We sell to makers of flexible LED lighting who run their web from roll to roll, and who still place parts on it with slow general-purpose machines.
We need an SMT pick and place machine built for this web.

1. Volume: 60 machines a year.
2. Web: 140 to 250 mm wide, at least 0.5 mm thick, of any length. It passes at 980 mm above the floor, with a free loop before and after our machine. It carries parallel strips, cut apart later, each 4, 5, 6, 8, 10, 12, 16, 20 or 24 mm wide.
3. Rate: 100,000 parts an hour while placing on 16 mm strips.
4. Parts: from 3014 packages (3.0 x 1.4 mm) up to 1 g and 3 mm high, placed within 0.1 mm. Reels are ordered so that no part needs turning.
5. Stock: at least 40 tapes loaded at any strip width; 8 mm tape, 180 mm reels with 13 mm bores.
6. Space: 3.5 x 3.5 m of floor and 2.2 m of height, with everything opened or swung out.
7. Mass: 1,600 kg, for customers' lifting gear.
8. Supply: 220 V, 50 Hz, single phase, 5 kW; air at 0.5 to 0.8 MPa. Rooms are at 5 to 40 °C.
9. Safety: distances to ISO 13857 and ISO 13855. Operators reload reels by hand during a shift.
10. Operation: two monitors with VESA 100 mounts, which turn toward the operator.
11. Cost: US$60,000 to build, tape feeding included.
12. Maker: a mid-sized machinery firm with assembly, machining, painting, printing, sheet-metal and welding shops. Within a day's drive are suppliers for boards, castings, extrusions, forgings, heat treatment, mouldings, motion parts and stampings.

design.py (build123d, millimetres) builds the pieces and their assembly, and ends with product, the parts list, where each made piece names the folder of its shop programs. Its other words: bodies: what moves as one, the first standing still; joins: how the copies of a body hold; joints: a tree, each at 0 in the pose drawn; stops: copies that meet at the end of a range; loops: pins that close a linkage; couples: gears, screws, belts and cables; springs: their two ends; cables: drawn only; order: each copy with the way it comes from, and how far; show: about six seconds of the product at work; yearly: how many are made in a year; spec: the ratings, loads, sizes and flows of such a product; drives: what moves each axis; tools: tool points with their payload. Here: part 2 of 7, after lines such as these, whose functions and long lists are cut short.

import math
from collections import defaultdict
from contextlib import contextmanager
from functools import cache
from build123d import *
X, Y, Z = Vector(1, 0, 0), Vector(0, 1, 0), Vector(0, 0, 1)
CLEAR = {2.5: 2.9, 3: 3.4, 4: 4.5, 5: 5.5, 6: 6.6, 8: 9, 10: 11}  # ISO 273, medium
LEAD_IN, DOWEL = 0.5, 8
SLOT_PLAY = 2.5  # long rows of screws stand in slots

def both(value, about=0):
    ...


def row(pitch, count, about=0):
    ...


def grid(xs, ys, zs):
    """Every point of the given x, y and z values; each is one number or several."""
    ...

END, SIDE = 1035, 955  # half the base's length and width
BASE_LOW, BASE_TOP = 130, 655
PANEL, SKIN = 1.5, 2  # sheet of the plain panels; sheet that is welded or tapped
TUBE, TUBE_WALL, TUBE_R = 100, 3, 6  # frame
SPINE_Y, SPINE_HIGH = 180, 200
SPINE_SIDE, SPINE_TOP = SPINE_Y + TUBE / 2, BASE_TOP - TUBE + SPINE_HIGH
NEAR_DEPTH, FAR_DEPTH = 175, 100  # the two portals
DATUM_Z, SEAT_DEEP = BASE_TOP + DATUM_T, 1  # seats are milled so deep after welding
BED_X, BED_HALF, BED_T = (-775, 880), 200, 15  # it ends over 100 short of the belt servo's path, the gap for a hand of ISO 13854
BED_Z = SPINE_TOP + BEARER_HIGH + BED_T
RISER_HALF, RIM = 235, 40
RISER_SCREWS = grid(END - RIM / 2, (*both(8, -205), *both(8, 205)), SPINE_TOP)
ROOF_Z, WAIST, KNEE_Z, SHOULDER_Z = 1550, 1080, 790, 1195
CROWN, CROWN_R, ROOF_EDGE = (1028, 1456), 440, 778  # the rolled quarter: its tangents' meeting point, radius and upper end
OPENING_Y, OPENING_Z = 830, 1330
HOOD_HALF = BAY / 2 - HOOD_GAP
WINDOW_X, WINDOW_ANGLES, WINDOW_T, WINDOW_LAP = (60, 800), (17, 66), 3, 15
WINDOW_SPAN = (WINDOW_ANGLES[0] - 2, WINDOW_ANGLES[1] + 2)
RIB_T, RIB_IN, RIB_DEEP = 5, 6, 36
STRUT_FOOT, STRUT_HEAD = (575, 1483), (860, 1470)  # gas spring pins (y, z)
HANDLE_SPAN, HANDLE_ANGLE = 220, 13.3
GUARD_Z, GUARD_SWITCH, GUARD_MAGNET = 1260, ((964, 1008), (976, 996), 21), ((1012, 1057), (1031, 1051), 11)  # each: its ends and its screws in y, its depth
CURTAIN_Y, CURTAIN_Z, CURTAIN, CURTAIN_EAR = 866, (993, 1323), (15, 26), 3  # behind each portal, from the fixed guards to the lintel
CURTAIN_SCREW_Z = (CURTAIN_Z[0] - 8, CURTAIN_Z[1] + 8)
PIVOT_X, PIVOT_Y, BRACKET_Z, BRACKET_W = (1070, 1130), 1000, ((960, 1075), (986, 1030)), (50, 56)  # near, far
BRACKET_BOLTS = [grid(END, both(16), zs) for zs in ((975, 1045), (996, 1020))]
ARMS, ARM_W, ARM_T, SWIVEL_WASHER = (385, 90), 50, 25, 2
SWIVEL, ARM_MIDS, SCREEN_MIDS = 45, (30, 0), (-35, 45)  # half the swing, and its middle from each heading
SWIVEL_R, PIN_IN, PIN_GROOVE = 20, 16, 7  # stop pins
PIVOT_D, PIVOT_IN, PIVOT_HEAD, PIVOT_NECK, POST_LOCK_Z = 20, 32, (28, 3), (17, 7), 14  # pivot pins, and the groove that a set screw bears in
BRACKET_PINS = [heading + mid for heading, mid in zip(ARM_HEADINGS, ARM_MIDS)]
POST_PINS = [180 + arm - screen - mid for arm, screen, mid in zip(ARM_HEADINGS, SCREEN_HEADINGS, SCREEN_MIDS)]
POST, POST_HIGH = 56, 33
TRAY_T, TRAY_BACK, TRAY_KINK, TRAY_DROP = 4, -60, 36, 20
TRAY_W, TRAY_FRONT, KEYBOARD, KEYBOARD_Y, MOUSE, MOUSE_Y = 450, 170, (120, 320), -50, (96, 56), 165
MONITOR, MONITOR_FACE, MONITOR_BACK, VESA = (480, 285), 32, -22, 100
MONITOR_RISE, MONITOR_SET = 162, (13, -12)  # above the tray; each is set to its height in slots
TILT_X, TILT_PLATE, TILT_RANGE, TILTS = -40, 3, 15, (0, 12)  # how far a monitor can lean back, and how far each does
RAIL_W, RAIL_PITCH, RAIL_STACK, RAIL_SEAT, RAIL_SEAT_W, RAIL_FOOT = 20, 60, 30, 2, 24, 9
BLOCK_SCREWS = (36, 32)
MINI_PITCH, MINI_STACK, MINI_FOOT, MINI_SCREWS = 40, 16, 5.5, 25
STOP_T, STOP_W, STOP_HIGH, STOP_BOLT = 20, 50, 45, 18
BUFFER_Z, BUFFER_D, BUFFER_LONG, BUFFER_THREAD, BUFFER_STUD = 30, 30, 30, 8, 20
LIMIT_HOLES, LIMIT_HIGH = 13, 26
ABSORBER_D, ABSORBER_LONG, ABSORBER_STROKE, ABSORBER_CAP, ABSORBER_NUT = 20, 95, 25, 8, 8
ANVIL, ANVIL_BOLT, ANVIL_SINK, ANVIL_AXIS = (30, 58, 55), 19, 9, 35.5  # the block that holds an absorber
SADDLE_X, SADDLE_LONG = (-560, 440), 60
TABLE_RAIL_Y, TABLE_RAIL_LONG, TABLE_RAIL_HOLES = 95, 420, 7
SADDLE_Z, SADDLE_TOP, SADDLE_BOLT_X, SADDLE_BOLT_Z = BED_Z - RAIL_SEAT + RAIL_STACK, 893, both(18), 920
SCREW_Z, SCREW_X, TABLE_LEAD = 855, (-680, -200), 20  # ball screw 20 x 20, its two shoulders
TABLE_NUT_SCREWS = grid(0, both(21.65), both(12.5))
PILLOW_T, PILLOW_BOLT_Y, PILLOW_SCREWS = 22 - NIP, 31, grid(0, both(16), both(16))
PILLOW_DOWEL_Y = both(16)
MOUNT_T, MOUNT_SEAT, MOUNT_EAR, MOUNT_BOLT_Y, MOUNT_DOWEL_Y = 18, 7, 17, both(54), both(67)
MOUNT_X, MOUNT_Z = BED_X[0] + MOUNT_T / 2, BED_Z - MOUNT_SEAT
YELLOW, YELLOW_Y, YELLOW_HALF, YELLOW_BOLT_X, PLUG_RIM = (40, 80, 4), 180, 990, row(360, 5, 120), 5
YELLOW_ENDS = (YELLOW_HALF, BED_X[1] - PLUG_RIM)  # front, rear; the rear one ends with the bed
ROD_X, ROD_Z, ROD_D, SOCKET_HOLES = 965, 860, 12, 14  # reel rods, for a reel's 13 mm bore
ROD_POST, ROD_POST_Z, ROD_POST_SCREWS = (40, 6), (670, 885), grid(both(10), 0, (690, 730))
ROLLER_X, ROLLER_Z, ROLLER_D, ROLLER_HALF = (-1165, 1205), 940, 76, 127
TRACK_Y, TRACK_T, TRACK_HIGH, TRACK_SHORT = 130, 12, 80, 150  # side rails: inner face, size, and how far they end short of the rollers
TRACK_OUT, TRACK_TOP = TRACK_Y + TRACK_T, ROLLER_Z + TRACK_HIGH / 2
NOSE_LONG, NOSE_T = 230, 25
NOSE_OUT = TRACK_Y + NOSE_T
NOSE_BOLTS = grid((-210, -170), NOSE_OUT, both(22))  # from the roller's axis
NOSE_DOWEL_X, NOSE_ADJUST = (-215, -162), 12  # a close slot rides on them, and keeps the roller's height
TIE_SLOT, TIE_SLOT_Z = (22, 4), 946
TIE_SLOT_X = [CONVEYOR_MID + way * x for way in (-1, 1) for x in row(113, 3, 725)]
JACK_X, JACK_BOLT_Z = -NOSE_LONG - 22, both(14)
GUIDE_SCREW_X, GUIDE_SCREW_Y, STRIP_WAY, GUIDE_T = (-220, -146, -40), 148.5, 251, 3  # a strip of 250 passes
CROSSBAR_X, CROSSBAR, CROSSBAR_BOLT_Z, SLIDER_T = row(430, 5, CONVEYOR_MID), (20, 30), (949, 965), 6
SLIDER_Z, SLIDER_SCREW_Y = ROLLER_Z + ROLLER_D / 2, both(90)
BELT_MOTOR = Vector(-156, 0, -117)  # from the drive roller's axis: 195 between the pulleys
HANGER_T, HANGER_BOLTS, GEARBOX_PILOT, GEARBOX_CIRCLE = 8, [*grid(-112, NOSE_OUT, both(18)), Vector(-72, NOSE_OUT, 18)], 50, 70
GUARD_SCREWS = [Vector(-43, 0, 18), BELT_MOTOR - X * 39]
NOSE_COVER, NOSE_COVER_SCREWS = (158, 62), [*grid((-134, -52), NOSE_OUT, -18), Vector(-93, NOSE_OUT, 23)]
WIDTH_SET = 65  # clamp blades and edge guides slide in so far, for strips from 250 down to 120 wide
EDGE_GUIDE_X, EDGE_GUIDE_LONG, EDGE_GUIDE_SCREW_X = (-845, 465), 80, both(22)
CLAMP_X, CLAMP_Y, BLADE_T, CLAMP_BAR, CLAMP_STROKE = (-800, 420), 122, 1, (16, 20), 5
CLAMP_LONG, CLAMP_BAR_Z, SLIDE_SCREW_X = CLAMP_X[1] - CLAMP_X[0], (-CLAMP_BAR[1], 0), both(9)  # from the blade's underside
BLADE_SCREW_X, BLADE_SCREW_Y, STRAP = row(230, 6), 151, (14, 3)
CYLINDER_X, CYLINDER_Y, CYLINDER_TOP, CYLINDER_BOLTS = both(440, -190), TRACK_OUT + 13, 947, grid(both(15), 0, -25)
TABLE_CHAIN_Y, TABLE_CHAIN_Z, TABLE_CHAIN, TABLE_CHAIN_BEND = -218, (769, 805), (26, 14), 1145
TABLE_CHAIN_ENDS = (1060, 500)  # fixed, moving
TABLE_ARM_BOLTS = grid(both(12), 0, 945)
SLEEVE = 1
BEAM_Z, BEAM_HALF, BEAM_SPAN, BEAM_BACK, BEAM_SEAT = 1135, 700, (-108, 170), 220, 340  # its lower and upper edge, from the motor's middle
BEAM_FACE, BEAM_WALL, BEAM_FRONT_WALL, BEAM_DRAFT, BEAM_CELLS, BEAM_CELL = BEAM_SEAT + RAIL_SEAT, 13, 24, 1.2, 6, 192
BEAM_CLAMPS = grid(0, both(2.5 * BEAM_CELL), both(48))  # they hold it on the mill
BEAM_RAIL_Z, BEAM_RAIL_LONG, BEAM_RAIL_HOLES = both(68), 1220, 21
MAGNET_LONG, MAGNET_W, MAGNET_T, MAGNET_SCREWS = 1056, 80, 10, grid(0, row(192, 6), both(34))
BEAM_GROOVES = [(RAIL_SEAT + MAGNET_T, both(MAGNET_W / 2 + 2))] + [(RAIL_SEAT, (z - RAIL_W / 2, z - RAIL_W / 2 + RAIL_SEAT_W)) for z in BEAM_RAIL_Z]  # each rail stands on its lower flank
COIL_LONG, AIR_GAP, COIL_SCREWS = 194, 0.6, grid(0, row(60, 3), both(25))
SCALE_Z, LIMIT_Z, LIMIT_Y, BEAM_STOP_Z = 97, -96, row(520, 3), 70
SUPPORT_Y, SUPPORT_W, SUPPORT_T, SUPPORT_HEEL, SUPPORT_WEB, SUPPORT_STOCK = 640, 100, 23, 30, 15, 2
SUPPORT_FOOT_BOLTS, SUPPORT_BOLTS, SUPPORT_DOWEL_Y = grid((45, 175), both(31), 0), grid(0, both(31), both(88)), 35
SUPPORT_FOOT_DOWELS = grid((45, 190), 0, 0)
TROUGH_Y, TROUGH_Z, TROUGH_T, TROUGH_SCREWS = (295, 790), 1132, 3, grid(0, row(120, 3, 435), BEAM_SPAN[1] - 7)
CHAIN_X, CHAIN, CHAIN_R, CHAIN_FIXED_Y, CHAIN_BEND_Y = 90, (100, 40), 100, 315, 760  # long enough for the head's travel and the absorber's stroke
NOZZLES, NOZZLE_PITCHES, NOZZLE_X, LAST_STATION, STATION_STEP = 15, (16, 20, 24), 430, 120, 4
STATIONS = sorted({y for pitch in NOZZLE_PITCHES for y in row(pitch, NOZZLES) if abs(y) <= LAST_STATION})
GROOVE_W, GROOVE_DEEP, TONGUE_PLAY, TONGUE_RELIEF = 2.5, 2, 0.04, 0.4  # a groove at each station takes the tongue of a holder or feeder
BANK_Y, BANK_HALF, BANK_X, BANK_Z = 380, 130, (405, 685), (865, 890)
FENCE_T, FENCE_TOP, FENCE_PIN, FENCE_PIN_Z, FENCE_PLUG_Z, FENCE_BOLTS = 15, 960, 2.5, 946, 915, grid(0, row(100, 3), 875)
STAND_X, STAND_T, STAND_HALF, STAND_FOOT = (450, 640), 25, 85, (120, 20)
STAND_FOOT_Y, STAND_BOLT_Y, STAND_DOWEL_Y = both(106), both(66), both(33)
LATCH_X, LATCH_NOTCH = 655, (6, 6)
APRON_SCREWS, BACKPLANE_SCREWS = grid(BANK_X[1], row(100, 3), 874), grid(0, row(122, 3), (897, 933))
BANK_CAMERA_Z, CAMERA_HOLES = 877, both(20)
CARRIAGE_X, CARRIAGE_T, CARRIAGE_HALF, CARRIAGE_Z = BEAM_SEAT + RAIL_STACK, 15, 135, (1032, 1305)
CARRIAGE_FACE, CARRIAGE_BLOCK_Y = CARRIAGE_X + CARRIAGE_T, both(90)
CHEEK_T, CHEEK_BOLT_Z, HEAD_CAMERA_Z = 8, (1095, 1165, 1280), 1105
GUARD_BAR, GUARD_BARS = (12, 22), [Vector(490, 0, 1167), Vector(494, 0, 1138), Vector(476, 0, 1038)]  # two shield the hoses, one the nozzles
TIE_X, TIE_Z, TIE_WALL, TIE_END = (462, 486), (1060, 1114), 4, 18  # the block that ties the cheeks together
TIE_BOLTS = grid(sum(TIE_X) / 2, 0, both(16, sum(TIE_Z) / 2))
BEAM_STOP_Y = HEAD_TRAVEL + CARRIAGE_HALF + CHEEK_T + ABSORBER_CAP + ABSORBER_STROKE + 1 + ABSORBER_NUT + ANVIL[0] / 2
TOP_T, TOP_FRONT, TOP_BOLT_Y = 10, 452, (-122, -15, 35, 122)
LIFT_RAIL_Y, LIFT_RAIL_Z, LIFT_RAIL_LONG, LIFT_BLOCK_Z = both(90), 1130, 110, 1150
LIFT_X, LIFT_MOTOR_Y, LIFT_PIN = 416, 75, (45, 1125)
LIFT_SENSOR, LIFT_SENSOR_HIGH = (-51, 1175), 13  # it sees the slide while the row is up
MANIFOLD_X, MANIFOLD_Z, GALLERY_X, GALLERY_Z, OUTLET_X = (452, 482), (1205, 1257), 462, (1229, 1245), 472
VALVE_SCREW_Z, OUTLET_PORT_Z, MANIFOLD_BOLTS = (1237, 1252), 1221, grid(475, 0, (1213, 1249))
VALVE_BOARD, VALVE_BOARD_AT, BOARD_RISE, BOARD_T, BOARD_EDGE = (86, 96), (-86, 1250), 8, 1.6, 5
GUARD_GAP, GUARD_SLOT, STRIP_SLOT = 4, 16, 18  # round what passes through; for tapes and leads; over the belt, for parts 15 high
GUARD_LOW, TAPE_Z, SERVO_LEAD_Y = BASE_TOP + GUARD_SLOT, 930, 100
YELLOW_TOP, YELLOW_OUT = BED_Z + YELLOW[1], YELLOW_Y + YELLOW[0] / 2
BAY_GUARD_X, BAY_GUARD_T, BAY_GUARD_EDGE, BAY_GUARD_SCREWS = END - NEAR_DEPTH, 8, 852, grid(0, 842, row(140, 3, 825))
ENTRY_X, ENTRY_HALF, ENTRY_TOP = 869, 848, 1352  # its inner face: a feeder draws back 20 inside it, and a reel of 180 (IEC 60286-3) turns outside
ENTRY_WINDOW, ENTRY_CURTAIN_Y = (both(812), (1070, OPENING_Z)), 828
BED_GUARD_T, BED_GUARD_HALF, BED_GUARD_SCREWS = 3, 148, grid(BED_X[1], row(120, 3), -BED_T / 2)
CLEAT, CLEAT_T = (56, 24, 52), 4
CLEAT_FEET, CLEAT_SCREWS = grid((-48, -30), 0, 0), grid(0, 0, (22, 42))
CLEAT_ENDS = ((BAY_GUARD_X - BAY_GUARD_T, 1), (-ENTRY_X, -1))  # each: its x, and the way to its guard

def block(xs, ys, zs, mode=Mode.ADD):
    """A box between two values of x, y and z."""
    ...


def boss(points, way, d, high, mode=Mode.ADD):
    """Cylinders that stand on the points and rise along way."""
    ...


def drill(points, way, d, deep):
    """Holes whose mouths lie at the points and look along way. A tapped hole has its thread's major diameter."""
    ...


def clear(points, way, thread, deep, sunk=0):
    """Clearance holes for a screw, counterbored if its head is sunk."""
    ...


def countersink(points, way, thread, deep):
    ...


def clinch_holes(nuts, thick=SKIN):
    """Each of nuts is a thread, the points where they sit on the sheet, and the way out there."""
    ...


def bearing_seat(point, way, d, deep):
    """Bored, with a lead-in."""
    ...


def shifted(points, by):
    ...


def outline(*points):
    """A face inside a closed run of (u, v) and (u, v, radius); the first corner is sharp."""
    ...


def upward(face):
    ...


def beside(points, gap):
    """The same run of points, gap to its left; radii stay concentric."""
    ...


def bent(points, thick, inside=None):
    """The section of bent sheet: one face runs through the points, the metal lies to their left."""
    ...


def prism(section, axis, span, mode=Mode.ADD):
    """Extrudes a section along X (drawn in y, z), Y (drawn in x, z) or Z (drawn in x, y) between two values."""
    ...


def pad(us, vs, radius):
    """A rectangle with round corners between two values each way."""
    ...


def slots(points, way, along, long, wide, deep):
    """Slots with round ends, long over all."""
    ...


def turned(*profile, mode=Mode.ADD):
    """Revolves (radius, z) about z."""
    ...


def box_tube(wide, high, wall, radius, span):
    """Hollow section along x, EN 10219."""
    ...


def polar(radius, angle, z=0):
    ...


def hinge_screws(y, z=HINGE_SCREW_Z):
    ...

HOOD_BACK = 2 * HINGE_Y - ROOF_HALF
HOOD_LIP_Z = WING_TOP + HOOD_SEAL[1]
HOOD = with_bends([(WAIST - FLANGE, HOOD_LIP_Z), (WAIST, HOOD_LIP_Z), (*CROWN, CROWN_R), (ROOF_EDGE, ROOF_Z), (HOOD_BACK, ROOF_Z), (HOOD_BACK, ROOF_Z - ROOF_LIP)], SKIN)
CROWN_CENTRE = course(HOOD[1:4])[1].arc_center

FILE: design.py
def on_crown(angle, x=0, radius=CROWN_R):
    """A point of the hood's rolled quarter, angle above the level, and the way out there."""
    way = Vector(0, math.cos(math.radians(angle)), math.sin(math.radians(angle)))
    return Vector(x, CROWN_CENTRE.X, CROWN_CENTRE.Y) + way * radius, way


def crown_sector(xs, radii, angles, mode=Mode.ADD):
    start = Plane(origin=(0, CROWN_CENTRE.X, CROWN_CENTRE.Y), x_dir=X, z_dir=X.cross(on_crown(angles[0])[1]))
    section = outline((xs[0], radii[0]), (xs[1], radii[0]), (xs[1], radii[1]), (xs[0], radii[1]))
    revolve(start * section, Axis(start.origin, X), angles[1] - angles[0], mode=mode)


def handle_screws():
    """Where the handle stands on the hood, and the way out there."""
    point, way = on_crown(HANDLE_ANGLE)
    return [point + X * x for x in both(HANDLE_SPAN / 2)], way


@cache
def make_hood():
    with BuildPart() as hood:
        prism(bent(HOOD, SKIN), "X", both(HOOD_HALF))
        for side in (-1, 1):
            crown_sector([side * x for x in WINDOW_X], both(10, CROWN_R), WINDOW_ANGLES, Mode.SUBTRACT)
        clear(hinge_screws(HOOD_BACK), -Y, 5, SKIN)
        clear(*handle_screws(), 6, 2 * SKIN)
    return hood.part


@cache
def make_window():
    half = (WINDOW_X[1] - WINDOW_X[0]) / 2 + WINDOW_LAP
    with BuildPart() as pane:
        crown_sector(both(half), (CROWN_R - SKIN - WINDOW_T, CROWN_R - SKIN), WINDOW_SPAN)
    return pane.part


@cache
def make_hood_rib():
    """Follows the hood's inside at both ends and in the middle."""
    edge = beside(HOOD, SKIN)[:5]
    back, low = HOOD_BACK + 8, ROOF_Z - RIB_DEEP
    with BuildPart() as rib:
        prism(outline(*edge[:4], (back, ROOF_Z - SKIN), (back, low), (ROOF_EDGE - 10, low, 20), (STRUT_HEAD[0] - 22, STRUT_HEAD[1] + 8, 12), (STRUT_HEAD[0] - 6, STRUT_HEAD[1] - 18, 14),
                      (CROWN[0] - 60, CROWN[1] - 40, 170), (WAIST - 52, HOOD_LIP_Z + 40, 20)), "X", both(RIB_T / 2))
        drill([(RIB_T / 2, *STRUT_HEAD)], X, 5, RIB_T)
        drill(grid(RIB_T / 2, GUARD_MAGNET[1], GUARD_Z), X, 4, RIB_T)
    return rib.part


# ======== Consoles

def bracket_holes(k):
    """The pivot's axis is z; the bracket's top lies on z = 0."""
    bearing_seat((0, 0, 0), Z, PIVOT_D, PIVOT_IN + 2)  # H7
    drill([polar(SWIVEL_R, BRACKET_PINS[k])], Z, DOWEL, PIN_IN + 2)  # H7
    drill(shifted(BRACKET_BOLTS[k], Vector(-PIVOT_X[k], 0, -BRACKET_Z[k][1])), -X, 6, 18)


@cache
def make_console_bracket():
    back, high, half = END - PIVOT_X[0], BRACKET_Z[0][1] - BRACKET_Z[0][0], BRACKET_W[0] / 2
    with BuildPart() as bracket:
        prism(pad((back, half), both(half), 3), "Z", (-high, 0))
        bracket_holes(0)
        clear([(0, 0, 0)], Z, 10, high)
    return bracket.part


@cache
def make_slim_bracket():
    back, high, half = END - PIVOT_X[1], BRACKET_Z[1][1] - BRACKET_Z[1][0], BRACKET_W[1] / 2
    with BuildPart() as bracket:
        prism(outline((back, -half), (half, -half, 20), (half, half, 20), (back, half)), "Z", (-high, 0))
        bracket_holes(1)
        drill([(0, half, -POST_LOCK_Z)], Y, 6, half)  # a set screw holds the arm's pin, and brakes it
    return bracket.part


def console_arm(long):
    """Each end has an arc of groove, in which a pin limits the swing."""
    with BuildPart() as arm:
        with BuildSketch():
            with Locations((long / 2, 0)):
                SlotCenterToCenter(long, ARM_W)
        extrude(amount=ARM_T)
        drill(grid((0, long), 0, 0), -Z, PIVOT_D, ARM_T)  # H7
        for x, z, heading in ((0, 0, 0), (long, ARM_T - PIN_GROOVE, 180)):
            with BuildSketch(Plane.XY.offset(z)):
                with BuildLine(mode=Mode.PRIVATE):
                    arc = CenterArc((x, 0), SWIVEL_R, heading - SWIVEL + 0.5, 2 * SWIVEL - 1)
                SlotArc(arc, DOWEL + 0.4)
            extrude(amount=PIN_GROOVE, mode=Mode.SUBTRACT)
    return arm.part


@cache
def make_long_arm():
    return console_arm(ARMS[0])


@cache
def make_short_arm():
    return console_arm(ARMS[1])


PIVOT_LONG, PIVOT_THREAD = ARM_T + SWIVEL_WASHER + PIVOT_IN, 24
PIVOT_NECK_Z = both(PIVOT_NECK[1] / 2, ARM_T + SWIVEL_WASHER + POST_LOCK_Z)


@cache
def make_pivot_pin():
    """Its head seats on z = 0. It is 0.04 tight in the arm, and turns greased in the bracket or the post."""
    (head, high), tight, free, neck = PIVOT_HEAD, PIVOT_D / 2 + 0.02, PIVOT_D / 2 - 0.025, PIVOT_NECK[0] / 2
    with BuildPart() as pin:
        turned((0, -high), (head / 2, -high), (head / 2, 0), (tight, 0), (tight, ARM_T - 1), (free, ARM_T), (free, PIVOT_NECK_Z[0]), (neck, PIVOT_NECK_Z[0]), (neck, PIVOT_NECK_Z[1]), (free, PIVOT_NECK_Z[1]),
               (free, PIVOT_LONG - 1), (free - 1, PIVOT_LONG), (0, PIVOT_LONG))
        drill([(0, 0, PIVOT_LONG)], Z, 10, PIVOT_THREAD)
    return pin.part


POST_SCREWS = grid(both(21), both(21), 0)


@cache
def make_console_post():
    with BuildPart() as post:
        prism(pad(both(POST / 2), both(POST / 2), 6), "Z", (0, POST_HIGH))
        bearing_seat((0, 0, 0), -Z, PIVOT_D, POST_HIGH)  # H7
        drill([polar(SWIVEL_R, angle) for angle in POST_PINS], -Z, DOWEL, PIN_IN + 2)  # H7
        drill([(POST / 2, 0, POST_LOCK_Z)], X, 6, POST / 2)  # a set screw holds it on its pin, and brakes it
        drill(shifted(POST_SCREWS, Z * POST_HIGH), Z, 5, 14)
    return post.part


SHELF = Plane(origin=((TRAY_KINK + TRAY_FRONT) / 2, 0, -TRAY_DROP / 2), x_dir=(TRAY_FRONT - TRAY_KINK, 0, -TRAY_DROP), z_dir=(TRAY_DROP, 0, TRAY_FRONT - TRAY_KINK))
TILT_SCREWS = grid(TRAY_BACK - TILT_X, both(20), both(35))  # about the tilt's axis
VESA_SCREWS = grid(MONITOR_BACK - TILT_X, both(VESA / 2), both(VESA / 2))  # VESA 100


@cache
def make_console_tray():
    """Keyboard shelf and the monitor's upright; the top of its level part lies on z = 0."""
    with BuildPart() as tray:
        prism(bent([(TRAY_FRONT, -TRAY_DROP - 18), (TRAY_FRONT, -TRAY_DROP), (TRAY_KINK, 0), (12, 0)], TRAY_T), "Y", both(TRAY_W / 2))
        prism(bent([(20, 0), (TRAY_BACK, 0), (TRAY_BACK, MONITOR_RISE + 62)], TRAY_T), "Y", both(75))
        clear(POST_SCREWS, Z, 5, TRAY_T)
        slots(shifted(TILT_SCREWS, Vector(TILT_X, 0, MONITOR_RISE)), X, Z, 32, CLEAR[4], TRAY_T)
    return tray.part


# ======== Table and conveyor

def yellow_beam(end, rods):
    """Lies on the bed; a tool reaches each bolt through the top wall."""
    wide, high, wall = YELLOW
    with BuildPart() as beam:
        box_tube(wide, high, wall, 2 * wall, (-YELLOW_HALF, end))
        clear(grid(YELLOW_BOLT_X, 0, -high / 2), -Z, 8, wall)
        drill(grid(YELLOW_BOLT_X, 0, high / 2), Z, 16, wall)
        drill([(x + way * p.X, 0, high / 2) for x, way in CLEAT_ENDS for p in CLEAT_FEET], Z, 4, wall)
        for side in (-1, 1):
            drill(grid(rods, side * wide / 2, both(SOCKET_HOLES, ROD_Z - BED_Z - high / 2)), Y * side, 4, wall)
    return beam.part


@cache
def make_yellow_beam():
    return yellow_beam(YELLOW_ENDS[0], both(ROD_X))


@cache
def make_rear_yellow_beam():
    return yellow_beam(YELLOW_ENDS[1], -ROD_X)


@cache
def make_rod_post():
    """On the rear spine's side, y = 0."""
    wide, thick = ROD_POST
    with BuildPart() as post:
        prism(pad(both(wide / 2), ROD_POST_Z, 5), "Y", (0, thick))
        clear(ROD_POST_SCREWS, -Y, 5, thick)
        drill(grid(0, 0, both(SOCKET_HOLES, ROD_Z)), -Y, 4, thick)
    return post.part


ROD_SPAN, SHORT_ROD_SPAN = (YELLOW_Y + YELLOW[0] / 2, OPENING_Y), (SPINE_SIDE + ROD_POST[1], OPENING_Y)
SOCKET_FLOOR, SOCKET_PLAY, COLLAR = 6.5, 0.2, (22, 12)
COLLAR_Y = both((NOZZLES * NOZZLE_PITCHES[0] + 10 + COLLAR[1]) / 2, BANK_Y)  # they keep the reels in line with their lanes


def reel_rod(span):
    with BuildPart() as rod:
        Cylinder(ROD_D / 2, span[1] - span[0] - 2 * SOCKET_FLOOR - 1)
    return rod.part


@cache
def make_reel_rod():
    return reel_rod(ROD_SPAN)


@cache
def make_short_reel_rod():
    return reel_rod(SHORT_ROD_SPAN)


@cache
def make_rod_socket():
    """The rod drops in from +x, and lifts out to take a reel."""
    wide, high = ROD_D + 2 * SOCKET_PLAY, 20
    with BuildPart() as socket:
        boss([(0, 0, 0)], Z, 38, 4)
        boss([(0, 0, 0)], Z, 20, high)
        slots([(wide, 0, high)], Z, X, 3 * wide, wide, high - SOCKET_FLOOR)
        clear(grid(both(SOCKET_HOLES), 0, 4), Z, 4, 4)
    return socket.part


def block_screws(along, across, centre):
    return [centre + along * a + across * b for a in both(BLOCK_SCREWS[0] / 2) for b in both(BLOCK_SCREWS[1] / 2)]


SADDLE_SINK, SADDLE_STEPS = 20, [(TRACK_OUT, ROLLER_Z - TRACK_HIGH / 2), (TRACK_Y, SADDLE_TOP)]


@cache
def make_saddle():
    """Bridges two guide blocks, holds the ball nut and cradles the conveyor between its ears."""
    low, ear, seat = BED_Z + 6, TRACK_OUT + 14, SADDLE_STEPS[0][1]
    half = [(62, low, 3), (62, SADDLE_Z, 6), (ear, SADDLE_Z), (ear, SADDLE_BOLT_Z + 14), (TRACK_OUT, SADDLE_BOLT_Z + 14), (TRACK_OUT, seat), (TRACK_Y, seat), (TRACK_Y, SADDLE_TOP)]
    with BuildPart() as saddle:
        prism(outline(*half[2:], *[(-p[0], *p[1:]) for p in reversed(half)], *half[:2]), "X", both(SADDLE_LONG / 2))
        drill([(-SADDLE_LONG / 2, 0, SCREW_Z)], -X, 39.5, SADDLE_LONG)
        drill(shifted(TABLE_NUT_SCREWS, Vector(-SADDLE_LONG / 2, 0, SCREW_Z)), -X, 5, 16)
        for side in (-1, 1):
            clear(block_screws(X, Y, Vector(0, side * TABLE_RAIL_Y, SADDLE_TOP)), Z, 5, SADDLE_TOP - SADDLE_Z, SADDLE_SINK)
            clear(grid(SADDLE_BOLT_X, side * ear, SADDLE_BOLT_Z), Y * side, 6, 14)
    return saddle.part


@cache
def make_pillow():
    """Bearing block about the screw's axis."""
    low = BED_Z - SEAT_DEEP - SCREW_Z
    with BuildPart() as pillow:
        block(both(PILLOW_T / 2), both(40), (low, 25))
        bearing_seat((-PILLOW_T / 2, 0, 0), -X, 32, PILLOW_T - 4)  # H7, two bearings 7002 or one 6002
        drill([(-PILLOW_T / 2, 0, 0)], -X, 27, PILLOW_T)
        drill(shifted(PILLOW_SCREWS, X * -PILLOW_T / 2), -X, 4, 13)
        clear(grid(0, both(PILLOW_BOLT_Y), 25), Z, 6, 25 - low, 10)
        drill(grid(0, PILLOW_DOWEL_Y, low), -Z, DOWEL, 10)  # H7
    return pillow.part


@cache
def make_pillow_cap():
    with BuildPart() as cap:
        prism(pad(both(23), both(23), 4), "X", (-4, 0))
        drill([(0, 0, 0)], X, 27, 4)
        clear(PILLOW_SCREWS, X, 4, 4)
    return cap.part


def flange_screws(circle):
    return [polar(circle / 2, angle) for angle in (45, 135, 225, 315)]


@cache
def make_motor_mount():
    """About the screw's axis."""
    low, face = MOUNT_Z - SCREW_Z, MOUNT_T / 2
    half = [(76, low), (76, low + MOUNT_EAR), (44, low + MOUNT_EAR, 4.5), (44, 42, 4)]
    with BuildPart() as mount:
        prism(outline(*half, *[(-p[0], *p[1:]) for p in reversed(half)]), "X", both(face))
        drill([(face, 0, 0)], X, 70, MOUNT_T)
        clear([(face, p.X, p.Y) for p in flange_screws(90)], X, 6, MOUNT_T, MOUNT_T - 8)
        clear(grid(0, MOUNT_BOLT_Y, low), -Z, 6, MOUNT_EAR)
        drill(grid(0, MOUNT_DOWEL_Y, low), -Z, DOWEL, MOUNT_EAR)  # H7
    return mount.part


@cache
def make_stop_block():
    """Its buffer looks to +x."""
    with BuildPart() as stop:
        block(both(STOP_T / 2), both(STOP_W / 2), (0, STOP_HIGH))
        clear(grid(0, both(STOP_BOLT), STOP_HIGH), Z, 6, STOP_HIGH, 7)
        drill([(STOP_T / 2, 0, BUFFER_Z)], X, BUFFER_THREAD, STOP_T)
    return stop.part


@cache
def make_absorber_block():
    """Its absorber looks to +x, at the carriage's middle."""
    thick, wide, high = ANVIL
    with BuildPart() as anvil:
        block(both(thick / 2), both(wide / 2), (0, high))
        clear(grid(0, both(ANVIL_BOLT), high), Z, 8, high, ANVIL_SINK)
        drill([(thick / 2, 0, ANVIL_AXIS)], X, ABSORBER_D + 0.5, thick)
    return anvil.part


NOSES = ((ROLLER_X[0], -1), (ROLLER_X[1], 1))
NOSE_SEAT = 34.98  # 35 N7 for a bearing 6003


@cache
def make_track():
    """A side rail of the conveyor, about the rollers' height; all its cross holes go through, so it serves both sides."""
    face = TRACK_T / 2
    with BuildPart() as track:
        block((ROLLER_X[0] + TRACK_SHORT, ROLLER_X[1] - TRACK_SHORT), both(face), both(TRACK_HIGH / 2))
        for x, way in NOSES:
            drill([(x + way * p.X, face, p.Z) for p in NOSE_BOLTS], Y, 6, TRACK_T)
            drill(grid(x + way * JACK_X, face, JACK_BOLT_Z), Y, 5, TRACK_T)
            drill(grid([x + way * u for u in NOSE_DOWEL_X], face, 0), Y, DOWEL, TRACK_T)  # H7
        slots(grid(TIE_SLOT_X, face, TIE_SLOT_Z - ROLLER_Z), Y, Z, *TIE_SLOT, TRACK_T)  # for cable ties
        clear(grid(CROSSBAR_X, face, [z - ROLLER_Z for z in CROSSBAR_BOLT_Z]), Y, 5, TRACK_T)
        drill(grid([x + dx for x in SADDLE_X for dx in SADDLE_BOLT_X], face, SADDLE_BOLT_Z - ROLLER_Z), Y, 6, TRACK_T)
        drill([(x + p.X, face, CYLINDER_TOP + p.Z - ROLLER_Z) for x in CYLINDER_X for p in CYLINDER_BOLTS], Y, 5, TRACK_T)
        drill(shifted(TABLE_ARM_BOLTS, Vector(TABLE_CHAIN_ENDS[1], face, -ROLLER_Z)), Y, 5, TRACK_T)
        drill(grid([x + dx for x in EDGE_GUIDE_X for dx in EDGE_GUIDE_SCREW_X], 0, TRACK_HIGH / 2), Z, 4, 13)
    return track.part


@cache
def make_nose():
    """About the roller's axis, on the +y side. Its slots let the jack screw push it out; through its bore a sleeve backs the bearing's inner ring while the stub is pressed in."""
    radius = TRACK_HIGH / 2
    with BuildPart() as nose:
        with BuildSketch() as side:
            Circle(radius)
            Rectangle(NOSE_LONG, TRACK_HIGH, align=(Align.MAX, Align.CENTER))
        prism(side.sketch, "Y", (TRACK_Y, NOSE_OUT))
        block((-NOSE_LONG, -TRACK_SHORT + 8), (TRACK_Y, TRACK_OUT), both(radius), Mode.SUBTRACT)
        bearing_seat((0, TRACK_Y, 0), -Y, NOSE_SEAT, 10)
        drill([(0, TRACK_Y, 0)], -Y, 29, NOSE_T)
        slots(NOSE_BOLTS, Y, X, CLEAR[6] + NOSE_ADJUST, CLEAR[6], NOSE_T)
        slots([(sum(NOSE_DOWEL_X) / 2, TRACK_OUT, 0)], -Y, X, NOSE_DOWEL_X[1] - NOSE_DOWEL_X[0] + DOWEL + NOSE_ADJUST, DOWEL + 0.03, 7)
        drill(HANGER_BOLTS, Y, 6, NOSE_T)
        drill(NOSE_COVER_SCREWS, Y, 4, 12)
        for way in (-1, 1):
            drill(grid(GUIDE_SCREW_X, GUIDE_SCREW_Y, way * radius), Z * way, 4, 12)
    return nose.part


@cache
def make_nose_cover():
    """Closes the bearing's bore."""
    long, high = NOSE_COVER
    with BuildPart() as cover:
        with BuildSketch() as side:
            Circle(high / 2)
            Rectangle(long, high, align=(Align.MAX, Align.CENTER))
        prism(side.sketch, "Y", (NOSE_OUT, NOSE_OUT + SKIN))
        clear(NOSE_COVER_SCREWS, -Y, 4, SKIN)
    return cover.part


@cache
def make_jack_block():
    """Stands on a side rail, y = 0."""
    with BuildPart() as jack:
        block(both(8), (0, 14), both(22))
        clear(grid(0, 14, JACK_BOLT_Z), Y, 5, 14)
        drill([(8, 7, 0)], X, 6, 16)
    return jack.part


def guide_strip(xs):
    """Its slots trim the way to a strip of 250; turned over for the other side."""
    with BuildPart() as strip:
        prism(outline((-NOSE_LONG, NOSE_OUT + 2), (-NOSE_LONG, STRIP_WAY / 2, 2), (-45, STRIP_WAY / 2, 20), (-25, STRIP_WAY / 2 + 4, 2), (-25, NOSE_OUT + 2)), "Z", both(GUIDE_T / 2))
        slots(grid(xs, GUIDE_SCREW_Y - 2, GUIDE_T / 2), Z, Y, 13, CLEAR[4], GUIDE_T)
    return strip.part


@cache
def make_guide_strip():
    return guide_strip(GUIDE_SCREW_X[::2])


@cache
def make_sensor_guide_strip():
    return guide_strip(GUIDE_SCREW_X)


SENSOR_AT, SENSOR_T = Vector(18, -38, 45), 4  # from the foot's screw


@cache
def make_sensor_bracket():
    with BuildPart() as bracket:
        prism(bent([(-10, 0), (SENSOR_AT.X + SENSOR_T, 0), (SENSOR_AT.X + SENSOR_T, 58)], SENSOR_T), "Y", both(9))
        block((SENSOR_AT.X, SENSOR_AT.X + SENSOR_T), (-54, 0), (32, 58))
        clear([(0, 0, SENSOR_T)], Z, 4, SENSOR_T)
        drill(grid(SENSOR_AT.X, both(10, SENSOR_AT.Y), SENSOR_AT.Z), -X, 3, SENSOR_T)
    return bracket.part

@cache
def make_crossbar():
    """Its top lies on z = 0."""
    top = SLIDER_Z - SLIDER_T
    with BuildPart() as bar:
        block(both(CROSSBAR[0] / 2), both(TRACK_Y), (-CROSSBAR[1], 0))
        drill(grid(0, SLIDER_SCREW_Y, 0), Z, 5, 15)
        for side in (-1, 1):
            drill(grid(0, side * TRACK_Y, [z - top for z in CROSSBAR_BOLT_Z]), Y * side, 5, 15)
    return bar.part


@cache
def make_slider_bed():
    """The belt's upper run slides on it."""
    with BuildPart() as bed:
        prism(pad((ROLLER_X[0] + 50, ROLLER_X[1] - 50), both(TRACK_Y - 1), 5), "Z", (-SLIDER_T, 0))
        countersink(grid(CROSSBAR_X, SLIDER_SCREW_Y, 0), Z, 5, SLIDER_T)
    return bed.part


HUB_D, HUB_LONG, JOURNAL_D, PULLEY_SEAT_D = 70, 20, 17, 16
PULLEY_Y = NOSE_OUT + HANGER_T + 2


@cache
def make_roller_drum():
    """Crowned by a slight taper toward each end."""
    radius, seat = ROLLER_D / 2, ROLLER_HALF - HUB_LONG
    half = [(radius, 45), (radius - 0.4, ROLLER_HALF), (HUB_D / 2, ROLLER_HALF), (HUB_D / 2, seat), (HUB_D / 2 - 1, seat)]
    with BuildPart() as drum:
        turned(*half, *[(r, -z) for r, z in reversed(half)])
    return drum.part


def stub_profile():
    """From the drum's middle outward; the hub is knurled and pressed in, 0.06 tight."""
    hub, seat = HUB_D / 2 + 0.03, ROLLER_HALF - HUB_LONG
    return [(0, seat), (hub - 0.5, seat), (hub, seat + 1), (hub, ROLLER_HALF), (10.5, ROLLER_HALF), (10.5, TRACK_Y), (JOURNAL_D / 2, TRACK_Y)]


@cache
def make_idler_stub():
    end = TRACK_Y + 11
    with BuildPart() as stub:
        turned(*stub_profile(), (JOURNAL_D / 2, end - 0.5), (JOURNAL_D / 2 - 0.5, end), (0, end))
    return stub.part


@cache
def make_drive_stub():
    end, seat = PULLEY_Y + 28, PULLEY_SEAT_D / 2
    with BuildPart() as stub:
        turned(*stub_profile(), (JOURNAL_D / 2, PULLEY_Y), (seat, PULLEY_Y), (seat, end - 0.5), (seat - 0.5, end), (0, end))
        slots([(seat, 0, PULLEY_Y + 13)], X, Z, 20, 5, 3)  # key DIN 6885 A 5 x 5
    return stub.part


def hull(a, b, ra, rb):
    """Two circles in the plane and what lies between them."""
    along = (b - a).normalized()
    slant = (ra - rb) / (b - a).length
    left, right = (along * slant + Z.cross(along) * (side * math.sqrt(1 - slant ** 2)) for side in (1, -1))
    return upward(Face(Wire([Edge.make_line(a + right * ra, b + right * rb), Edge.make_three_point_arc(b + right * rb, b + along * rb, b + left * rb),
                             Edge.make_line(b + left * rb, a + left * ra), Edge.make_three_point_arc(a + left * ra, a - along * ra, a + right * ra)])))


BELT_LINE = (Vector(0, 0), Vector(BELT_MOTOR.X, BELT_MOTOR.Z))


@cache
def make_motor_hanger():
    """On the drive nose's outer face, y = 0. Takes a planetary head, and slides in its slots to tighten the toothed belt."""
    with BuildPart() as hanger:
        prism(outline((-128, 34), (-128, -45, 10), (BELT_MOTOR.X - 47, BELT_MOTOR.Z + 44, 8), (BELT_MOTOR.X - 47, BELT_MOTOR.Z - 40, 8), (BELT_MOTOR.X + 40, BELT_MOTOR.Z - 40, 8),
                      (BELT_MOTOR.X + 40, BELT_MOTOR.Z - 8, 10), (22, -22, 16), (22, 34, 12)), "Y", (0, HANGER_T))
        drill([(0, 0, 0)], -Y, 25, HANGER_T)
        drill([BELT_MOTOR], -Y, GEARBOX_PILOT, HANGER_T)
        countersink([BELT_MOTOR + Vector(p.X, HANGER_T, p.Y) for p in flange_screws(GEARBOX_CIRCLE)], Y, 6, HANGER_T)
        slots(shifted(HANGER_BOLTS, Y * -NOSE_OUT), -Y, X, CLEAR[6] + 6, CLEAR[6], HANGER_T)
        drill(GUARD_SCREWS, -Y, 4, HANGER_T)
    return hanger.part


@cache
def make_belt_guard():
    """Open toward the hanger, y = 0."""
    high, wall, radius = 36, 2.5, 30
    with BuildPart() as guard:
        prism(hull(*BELT_LINE, radius, radius), "Y", (0, high))
        for screw, toward in zip(GUARD_SCREWS, (Vector(0.6, -0.8), X)):
            ear = Vector(screw.X, screw.Z)
            prism(hull(ear, ear + toward * 15, 7, 7), "Y", (0, 4))
        prism(hull(*BELT_LINE, radius - wall, radius - wall), "Y", (0, high - wall), Mode.SUBTRACT)
        clear(GUARD_SCREWS, -Y, 4, 4)
    return guard.part


def clamp_bar_screws():
    return grid([x + dx for x in both((CYLINDER_X[1] - CYLINDER_X[0]) / 2) for dx in SLIDE_SCREW_X], CYLINDER_Y, 0)


CLAMP_BAR_Y = both(CLAMP_BAR[0] / 2, CYLINDER_Y - 1)


@cache
def make_clamp_bar():
    """Carries the blade, beside the track."""
    with BuildPart() as bar:
        block(both(CLAMP_LONG / 2), CLAMP_BAR_Y, CLAMP_BAR_Z)
        drill(grid(BLADE_SCREW_X, BLADE_SCREW_Y, 0), Z, 4, 13)
        countersink(clamp_bar_screws(), Z, 4, CLAMP_BAR[1])
    return bar.part


def width_slots(xs, y, thick):
    """For thumb screws at y. They run outward, and their ends stop the piece at the widest and the narrowest strip."""
    slots(grid(xs, y + WIDTH_SET / 2, 0), -Z, Y, WIDTH_SET + 4.2, 4.2, thick)


@cache
def make_clamp_blade():
    """Holds the strip's edge on the belt. It is no higher than a placed part, so the row can come down anywhere across the strip."""
    with BuildPart() as blade:
        prism(pad(both(CLAMP_LONG / 2), (CLAMP_Y, BLADE_SCREW_Y + WIDTH_SET + 6), 4), "Z", (0, BLADE_T))
        width_slots(BLADE_SCREW_X, BLADE_SCREW_Y, BLADE_T)
    return blade.part


@cache
def make_clamp_strap():
    """Presses the blade on its bar from end to end."""
    wide, thick = STRAP
    with BuildPart() as strap:
        prism(pad(both(CLAMP_LONG / 2), both(wide / 2), 3), "Z", (0, thick))
        clear(grid(BLADE_SCREW_X, 0, 0), -Z, 4, thick)
    return strap.part


EDGE_GUIDE_SCREW_Y = TRACK_Y + TRACK_T / 2
EDGE_GUIDE_BACK = EDGE_GUIDE_SCREW_Y + WIDTH_SET + 8


@cache
def make_edge_guide():
    """Lies on the track, and leads the strip's edge under the blade."""
    half, edge, back = EDGE_GUIDE_LONG / 2, STRIP_WAY / 2, EDGE_GUIDE_BACK
    side = [(half, back, 4), (half, edge + 4, 2), (half - 16, edge, 20)]
    with BuildPart() as guide:
        prism(outline((0, back), *side, *[(-p[0], *p[1:]) for p in reversed(side)]), "Z", (0, GUIDE_T))
        width_slots(EDGE_GUIDE_SCREW_X, EDGE_GUIDE_SCREW_Y, GUIDE_T)
    return guide.part


TABLE_CHAIN_TOP = TABLE_CHAIN_Z[1] + TABLE_CHAIN[1] / 2 + 4  # its end bracket


@cache
def make_table_chain_arm():
    """Reaches from the near track over the yellow beam and down to the chain."""
    over, down = BED_Z + YELLOW[1] + 24, -YELLOW_Y - YELLOW[0] / 2 - 5
    with BuildPart() as arm:
        prism(bent([(TABLE_CHAIN_Y - 14, TABLE_CHAIN_TOP), (down, TABLE_CHAIN_TOP), (down, over), (-TRACK_OUT, over), (-TRACK_OUT, TABLE_ARM_BOLTS[0].Z + 10)], SKIN), "X", both(22))
        clear(shifted(TABLE_ARM_BOLTS, Y * -TRACK_OUT), Y, 5, SKIN)
        clear(grid(both(10), TABLE_CHAIN_Y, TABLE_CHAIN_TOP), -Z, 4, SKIN)
    return arm.part


@cache
def make_table_chain_tray():
    """Its underside lies on z = 0, on the riser."""
    with BuildPart() as tray:
        prism(bent([(-237, 12), (-237, 0), (-184, 0), (-184, 12)], SKIN), "X", (END - RIM, TABLE_CHAIN_BEND))
        clear([(p.X, p.Y, 0) for p in RISER_SCREWS if p.Y < 0], -Z, 5, SKIN)
        clear(grid(both(10, TABLE_CHAIN_ENDS[0]), TABLE_CHAIN_Y, 0), -Z, 4, SKIN)
    return tray.part


# ======== Fixed guards

def cleat_screws(x, side):
    return shifted(CLEAT_SCREWS, Vector(x, side * YELLOW_Y, YELLOW_TOP))


def tape_slot(side):
    return pad(both(BANK_HALF, side * BANK_Y), both(GUARD_SLOT / 2, TAPE_Z), 6)


@cache
def make_bay_guard():
    """A clear pane across a bay of the console end, turned round for the other. The tapes run in through its slot, and out under it when they are empty."""
    track, beam, spine = (y + GUARD_GAP for y in (TRACK_OUT, YELLOW_OUT, SPINE_SIDE))
    over_beam, over_spine, top = YELLOW_TOP + GUARD_GAP, SPINE_TOP + GUARD_GAP, CURTAIN_Z[0]
    wide, high = (size / 2 + SLEEVE + GUARD_GAP for size in TABLE_CHAIN)
    chain, (under_chain, over_chain) = wide - TABLE_CHAIN_Y, both(high, TABLE_CHAIN_Z[1])
    corners = [(BAY_GUARD_EDGE, GUARD_LOW), (BAY_GUARD_EDGE, top), (track, top), (track, over_beam), (beam, over_beam), (beam, over_chain), (chain, over_chain), (chain, under_chain),
               (track, under_chain), (track, over_spine), (spine, over_spine), (spine, GUARD_LOW)]
    face = X * BAY_GUARD_T / 2
    with BuildPart() as pane:
        prism(outline((BANK_Y, GUARD_LOW), *[(*corner, 6) for corner in corners]), "X", both(face.X))
        prism(tape_slot(1), "X", both(face.X), Mode.SUBTRACT)
        clear(shifted(BAY_GUARD_SCREWS, face), X, 4, BAY_GUARD_T)
        slots(cleat_screws(face.X, 1), X, Y, CLEAR[4] + SLOT_PLAY, CLEAR[4], BAY_GUARD_T)  # it grows more than the frame
    return pane.part


ENTRY_NUTS = [(4, grid(ENTRY_X + SKIN, both(ENTRY_CURTAIN_Y), CURTAIN_SCREW_Z), X)]


@cache
def make_entry_guard():
    """A pan on the far portal's back, open to +x like the portal. It takes the reels, and carries the light curtain behind its window."""
    back, face, gap = END - FAR_DEPTH, (ENTRY_X, ENTRY_X + SKIN), GUARD_GAP
    relief, lip, nose, servo = 2 * SKIN + 0.5, SPINE_TOP + 7, NOSE_OUT + SKIN + gap, SERVOS["table"][0] / 2
    sensor_z = both(13 + gap, TRACK_TOP + GUIDE_T + SENSOR_AT.Z)
    ways = [(both(nose), (TRACK_TOP - TRACK_HIGH - gap, TRACK_TOP + STRIP_SLOT)),  # conveyor and strip
            (both(NOSE_OUT + 6 + gap), both(NOSE_BOLTS[-1].Z + 5 + gap, ROLLER_Z)),  # heads of the noses' bolts
            (both(EDGE_GUIDE_BACK + gap), (TRACK_TOP - gap, TRACK_TOP + GUIDE_T + gap)),  # edge guides
            ((-nose, -TRACK_Y), (TRACK_TOP, sensor_z[1])), ((-nose, 16 + gap - GUIDE_SCREW_Y - SENSOR_AT.Y), sensor_z),  # strip sensor on its bracket
            ((-servo - GUARD_SLOT, servo + gap), (SCREW_Z - servo - gap, ROLLER_Z)), ((-SERVO_LEAD_Y - GUARD_SLOT / 2, 0), both(GUARD_SLOT / 2, SCREW_Z)),  # table servo, and its encoder's lead
            *[(both(YELLOW[0] / 2 + gap, y), (BED_Z - gap, YELLOW_TOP + gap)) for y in both(YELLOW_Y)]]
    with BuildPart() as guard:
        prism(bent([(back, ENTRY_HALF), (ENTRY_X, ENTRY_HALF), (ENTRY_X, -ENTRY_HALF), (back, -ENTRY_HALF)], SKIN), "Z", (GUARD_LOW, ENTRY_TOP - relief))
        prism(bent([(back, ENTRY_TOP), (ENTRY_X, ENTRY_TOP), (ENTRY_X, GUARD_LOW)], SKIN), "Y", both(ENTRY_HALF - relief))
        for opening in (pad(*ENTRY_WINDOW, 10), pad(both(RISER_HALF + gap), (BASE_TOP, lip + 6), 4), tape_slot(-1), tape_slot(1)):
            prism(opening, "X", face, Mode.SUBTRACT)
        prism(bent([(ENTRY_X, lip + 10), (ENTRY_X, lip), (END - RIM, lip)], SKIN), "Y", both(SPINE_Y))
        with BuildSketch(Plane.YZ.offset(ENTRY_X)) as way:
            for (y0, y1), (z0, z1) in ways:
                with Locations((y0, z0)):
                    Rectangle(y1 - y0, z1 - z0, align=(Align.MIN, Align.MIN))
            fillet(way.vertices(), 1.5)
        extrude(amount=SKIN, mode=Mode.SUBTRACT)
        clear(cleat_screws(ENTRY_X, -1) + cleat_screws(ENTRY_X, 1), -X, 4, SKIN)
        clinch_holes(ENTRY_NUTS)
    return guard.part


@cache
def make_bed_guard():
    """On the bed's end, it shuts the way under the conveyor and between the spines. The table's leads pass over its far corner."""
    inner, low, step, under = SPINE_SIDE - TUBE - GUARD_GAP, SPINE_TOP - SPINE_HIGH, SPINE_TOP + GUARD_GAP, TRACK_TOP - TRACK_HIGH
    corners = [(inner, low), (inner, step), (BED_GUARD_HALF, step), (BED_GUARD_HALF, under - GUARD_SLOT), (inner - GUARD_GAP, under - GUARD_SLOT), (inner - GUARD_GAP, under - GUARD_GAP),
               (-BED_GUARD_HALF, under - GUARD_GAP), (-BED_GUARD_HALF, step), (-inner, step), (-inner, low)]
    with BuildPart() as guard:
        prism(outline((0, low), *[(*corner, 4) for corner in corners]), "X", (BED_X[1], BED_X[1] + BED_GUARD_T))
        clear(shifted(BED_GUARD_SCREWS, Z * BED_Z), -X, 5, BED_GUARD_T)
    return guard.part


@cache
def make_guard_cleat():
    """Stands on a yellow beam, z = 0, and backs a guard on x = 0."""
    long, wide, high = CLEAT
    with BuildPart() as cleat:
        prism(bent([(-long, 0), (0, 0), (0, high)], CLEAT_T), "Y", both(wide / 2))
        clear(CLEAT_FEET, -Z, 4, CLEAT_T)
        drill(CLEAT_SCREWS, X, 4, CLEAT_T)
    return cleat.part


# ======== Gantry

STOCK = 3  # on the machined faces of castings, which are stress-relieved at 550 C before they are milled


def drafted(section, plane, deep, draft, mode=Mode.ADD):
    extrude(plane * section, amount=deep, dir=plane.z_dir, taper=draft, mode=mode)


@cache
def beam_casting():
    """A ribbed channel, open at the back (x = 0), with its stock. Its cells are."""
    deep, back = BEAM_FACE - BEAM_BACK, Plane.YZ.offset(-STOCK)
    front = Plane(origin=X * (deep + STOCK), x_dir=-Y, z_dir=-X)
    low, top = BEAM_SPAN[0] + BEAM_WALL, BEAM_SPAN[1] - BEAM_WALL
    cells = [(both(BEAM_CELL / 2 - 5, y), (low, top)) for y in row(BEAM_CELL, BEAM_CELLS)]
    cells += [(both(36, y), both(68)) for y in both(SUPPORT_Y - 20)] + [(both(51, y), (106, top)) for y in both(SUPPORT_Y - 5)]
    with BuildPart() as beam:
        drafted(pad(both(BEAM_HALF), BEAM_SPAN, 10), front, deep + 2 * STOCK, BEAM_DRAFT)
        for ys, zs in cells:
            drafted(pad(ys, zs, 14), back, deep + STOCK - BEAM_FRONT_WALL, BEAM_DRAFT + 0.3, Mode.SUBTRACT)
        fillet([e for f in beam.faces().filter_by(Axis.X) if abs(f.center().X - deep + BEAM_FRONT_WALL) < 0.1 for e in f.edges()], 6)
    return beam.part


BEAM_DOWELS = grid(0, both(SUPPORT_Y + SUPPORT_DOWEL_Y), 0)


@cache
def make_beam():
    face, seat, reach = BEAM_FACE - BEAM_BACK, BEAM_SEAT - BEAM_BACK, both(BEAM_HALF + 1)
    with BuildPart() as beam:
        add(beam_casting())
        for xs in ((-STOCK - 1, 0), (face, face + STOCK + 1)):
            block(xs, reach, both(BEAM_SPAN[1] + 1), Mode.SUBTRACT)
        for deep, zs in BEAM_GROOVES:
            block((face - deep, face), reach, zs, Mode.SUBTRACT)
        drill(grid(seat, row(RAIL_PITCH, BEAM_RAIL_HOLES), BEAM_RAIL_Z), X, 5, 16)
        drill(shifted(MAGNET_SCREWS, X * (seat - MAGNET_T)), X, 5, 16)
        clear(shifted(BEAM_CLAMPS, X * face), X, 6, BEAM_FRONT_WALL)
        drill(grid(face, both(BEAM_STOP_Y), both(ANVIL_BOLT, BEAM_STOP_Z)), X, 8, 19)
        drill([p for y in LIMIT_Y for p in grid(face, both(LIMIT_HOLES, y), LIMIT_Z)], X, 3, 10)
        for y in both(SUPPORT_Y):
            drill(shifted(SUPPORT_BOLTS, Y * y), -X, 10, 28)
        drill(BEAM_DOWELS, -X, DOWEL, 18)  # H7
        drill(TROUGH_SCREWS, -X, 4, 12)
    return beam.part


SUPPORT_TOP = BEAM_Z - BEAM_SPAN[0] - DATUM_Z


@cache
def make_support_foot():
    """Foot, post and web are welded into an angle that stands on z = 0."""
    with BuildPart() as foot:
        block((SUPPORT_HEEL, BEAM_BACK), both(SUPPORT_W / 2), (0, SUPPORT_T))
        clear(SUPPORT_FOOT_BOLTS, -Z, 10, SUPPORT_T)
        drill(SUPPORT_FOOT_DOWELS, -Z, DOWEL, 15)  # H7
    return foot.part


@cache
def make_support_post():
    with BuildPart() as post:
        block((BEAM_BACK - SUPPORT_T, BEAM_BACK), both(SUPPORT_W / 2), (SUPPORT_T, SUPPORT_TOP))
        clear(shifted(SUPPORT_BOLTS, Vector(BEAM_BACK, 0, BEAM_Z - DATUM_Z)), X, 10, SUPPORT_T)
        drill(grid(BEAM_BACK, both(SUPPORT_DOWEL_Y), BEAM_Z - DATUM_Z), X, DOWEL, SUPPORT_T)  # H7
    return post.part


@cache
def make_support_web():
    """Its corner is cut back to clear the weld between foot and post."""
    heel, back, top, land = SUPPORT_HEEL + 10, BEAM_BACK - SUPPORT_T, SUPPORT_TOP - 12, 15
    with BuildPart() as web:
        prism(outline((heel, SUPPORT_T), (back - land, SUPPORT_T), (back, SUPPORT_T + land), (back, top), (back - land, top), (heel, SUPPORT_T + land)), "Y", both(SUPPORT_WEB / 2))
    return web.part


TROUGH_NUTS = [(4, grid(both(20, CHAIN_X), CHAIN_FIXED_Y, TROUGH_Z - TROUGH_T), -Z)]


@cache
def make_chain_trough():
    """Hangs on the beam's back; its floor runs on past the support."""
    low, (lip, edge), hung = TROUGH_Z - TROUGH_T, both(CHAIN[0] / 2 + 8, CHAIN_X), (TROUGH_Y[0], SUPPORT_Y - SUPPORT_W / 2 - 10)
    with BuildPart() as trough:
        prism(bent([(lip, low + 24), (lip, low), (edge, low)], TROUGH_T), "Y", TROUGH_Y)
        prism(bent([(CHAIN_X, low), (BEAM_BACK, low), (BEAM_BACK, BEAM_Z + BEAM_SPAN[1] + 2)], TROUGH_T), "Y", hung)
        prism(outline((530, 1190), (562, 1190, 5), (562, 1280, 4), (505, 1190, 4)), "X", (BEAM_BACK - TROUGH_T, BEAM_BACK), Mode.SUBTRACT)
        clear(shifted(TROUGH_SCREWS, Vector(BEAM_BACK, 0, BEAM_Z)), X, 4, TROUGH_T)
        clinch_holes(TROUGH_NUTS, TROUGH_T)
    return trough.part


# ======== Feeder banks, about the middle lane

BANK_SINK, BANK_DOWEL_DEEP = 15, 14


@cache
def make_bank():
    with BuildPart() as bank:
        block(BANK_X, both(BANK_HALF), BANK_Z)
        with Locations(*grid((LATCH_X + BANK_X[1]) / 2, STATIONS, BANK_Z[1])):
            Box(BANK_X[1] - LATCH_X, GROOVE_W, 2 * GROOVE_DEEP, mode=Mode.SUBTRACT)
        block(both(LATCH_NOTCH[0] / 2, LATCH_X), both(BANK_HALF), (BANK_Z[1] - LATCH_NOTCH[1], BANK_Z[1]), Mode.SUBTRACT)
        clear(grid(STAND_X, STAND_BOLT_Y, BANK_Z[1]), Z, 6, BANK_Z[1] - BANK_Z[0], BANK_SINK)
        hole, slot = grid(STAND_X[0], STAND_DOWEL_Y, BANK_Z[0])
        drill([hole], -Z, DOWEL, BANK_DOWEL_DEEP)  # H7
        slots([slot], -Z, Y, DOWEL + 2, DOWEL + 0.03, BANK_DOWEL_DEEP)  # the second dowel only squares it
        drill(shifted(FENCE_BOLTS, X * BANK_X[0]), -X, 6, 18)
        drill(APRON_SCREWS, X, 4, 12)
        for side in (-1, 1):
            drill(grid([NOZZLE_X + x for x in CAMERA_HOLES], side * BANK_HALF, BANK_CAMERA_Z), Y * side, 4, 11)
    return bank.part


@cache
def make_fence():
    """Each feeder's pin finds a reamed hole, its plug the backplane behind the window."""
    with BuildPart() as fence:
        block((-FENCE_T, 0), both(BANK_HALF), (BANK_Z[0], FENCE_TOP))
        prism(pad(both(LAST_STATION + 4), both(8, FENCE_PLUG_Z), 4), "X", (-FENCE_T, 0), Mode.SUBTRACT)
        drill(grid(0, STATIONS, FENCE_PIN_Z), X, FENCE_PIN, 9)
        clear(FENCE_BOLTS, X, 6, FENCE_T)
        drill(BACKPLANE_SCREWS, X, 3, FENCE_T)
    return fence.part


def stand_dowels(z):
    return grid(0, STAND_DOWEL_Y, z)


STAND_HIGH = BANK_Z[0] - DATUM_Z


@cache
def make_bank_stand():
    """A milled plate that stands on z = 0. Dowels in the front one tie the lanes to the gantry."""
    reach, ear = STAND_FOOT
    half = [(reach, 0), (reach, ear), (STAND_HALF, ear, 10), (STAND_HALF, STAND_HIGH)]
    with BuildPart() as stand:
        prism(outline(*half, *[(-p[0], *p[1:]) for p in reversed(half)]), "X", both(STAND_T / 2))
        clear(grid(0, STAND_FOOT_Y, 0), -Z, 8, ear)
        drill(grid(0, STAND_BOLT_Y, STAND_HIGH), Z, 6, 20)
        for z, way in ((0, -Z), (STAND_HIGH, Z)):
            drill(stand_dowels(z), way, DOWEL, 14)  # H7
    return stand.part


@cache
def make_apron():
    """Leads the empty tape down into the bay."""
    with BuildPart() as apron:
        prism(bent([(0, BANK_Z[1] - 7), (0, 790), (22, 745)], PANEL), "Y", both(BANK_HALF))
        clear(shifted(APRON_SCREWS, X * -BANK_X[1]), -X, 4, PANEL)
    return apron.part


# ======== Head

def carriage_block_screws(x):
    return [p for y in CARRIAGE_BLOCK_Y for z in BEAM_RAIL_Z for p in block_screws(Y, Z, Vector(x, y, BEAM_Z + z))]


def board_holes(size):
    return grid(both(size[0] / 2 - BOARD_EDGE), both(size[1] / 2 - BOARD_EDGE), 0)


def valve_board_screws(x):
    return [Vector(x, VALVE_BOARD_AT[0] + p.X, VALVE_BOARD_AT[1] + p.Y) for p in board_holes(VALVE_BOARD)]


CARRIAGE_MID = CARRIAGE_X + CARRIAGE_T / 2
READ_HEAD_SCREWS = grid(0, both(11), BEAM_Z + SCALE_Z + 1)


@cache
def make_carriage():
    with BuildPart() as plate:
        block((CARRIAGE_X, CARRIAGE_FACE), both(CARRIAGE_HALF), CARRIAGE_Z)
        clear(carriage_block_screws(CARRIAGE_FACE), X, 5, CARRIAGE_T, 6)
        clear(shifted(COIL_SCREWS, Vector(CARRIAGE_FACE, 0, BEAM_Z)), X, 5, CARRIAGE_T, 6)
        clear(shifted(READ_HEAD_SCREWS, X * CARRIAGE_FACE), X, 3, CARRIAGE_T, 4)
        drill(grid(CARRIAGE_FACE, LIFT_RAIL_Y, row(MINI_PITCH, 3, LIFT_RAIL_Z)), X, 3, 10)
        drill(valve_board_screws(CARRIAGE_FACE), X, 3, 10)
        drill([(CARRIAGE_FACE, *LIFT_PIN)], X, DOWEL, CARRIAGE_T)
        drill(grid(CARRIAGE_FACE, both(LIMIT_HOLES, LIFT_SENSOR[0]), LIFT_SENSOR[1]), X, 3, 10)
        drill(grid(CARRIAGE_MID, TOP_BOLT_Y, CARRIAGE_Z[1]), Z, 5, 15)
        for side in (-1, 1):
            drill(grid(CARRIAGE_MID, side * CARRIAGE_HALF, CHEEK_BOLT_Z), Y * side, 5, 15)
    return plate.part


def cheek_plate(side):
    """Side bracket of the head: it carries the manifold, the guard bars, the tie block and a mark camera."""
    half, front = CHEEK_T / 2, MANIFOLD_X[1] + 2
    with BuildPart() as cheek:
        prism(outline((CARRIAGE_X, CARRIAGE_Z[1]), (CARRIAGE_X, 1082, 3), (425, 1082, 20), (464, 1024, 8), (486, 1024, 8), (504, 1130, 60), (500, 1180, 20),
                      (front, 1200, 10), (front, 1268, 10), (440, CARRIAGE_Z[1], 10)), "Y", both(half))
        prism(pad((396, 442), (1140, 1275), 16), "Y", both(half), Mode.SUBTRACT)
        slots([(GALLERY_X, half, sum(GALLERY_Z) / 2)], Y, Z, GALLERY_Z[1] - GALLERY_Z[0] + 17, 17, CHEEK_T)
        clear(grid(CARRIAGE_MID, half, CHEEK_BOLT_Z), Y, 5, CHEEK_T)
        countersink(shifted(GUARD_BARS + TIE_BOLTS, Y * side * half), Y * side, 5, CHEEK_T)
        clear(shifted(MANIFOLD_BOLTS, Y * half), Y, 4, CHEEK_T)
        drill(grid([NOZZLE_X + x for x in CAMERA_HOLES], half, HEAD_CAMERA_Z), Y, 4, CHEEK_T)
    return cheek.part


@cache
def make_near_cheek():
    return cheek_plate(-1)


@cache
def make_far_cheek():
    return cheek_plate(1)


@cache
def make_guard_bar():
    with BuildPart() as bar:
        block(both(GUARD_BAR[0] / 2), both(CARRIAGE_HALF), both(GUARD_BAR[1] / 2))
        for side in (-1, 1):
            drill([(0, side * CARRIAGE_HALF, 0)], Y * side, 5, 15)
    return bar.part


@cache
def make_tie_block():
    """Its front is pocketed, to keep the head light."""
    with BuildPart() as tie:
        block(TIE_X, both(CARRIAGE_HALF), TIE_Z)
        prism(pad(both(CARRIAGE_HALF - TIE_END), (TIE_Z[0] + TIE_WALL, TIE_Z[1] - TIE_WALL), 7), "X", (TIE_X[0] + TIE_WALL, TIE_X[1]), Mode.SUBTRACT)
        for side in (-1, 1):
            drill(shifted(TIE_BOLTS, Y * side * CARRIAGE_HALF), Y * side, 5, 15)
    return tie.part
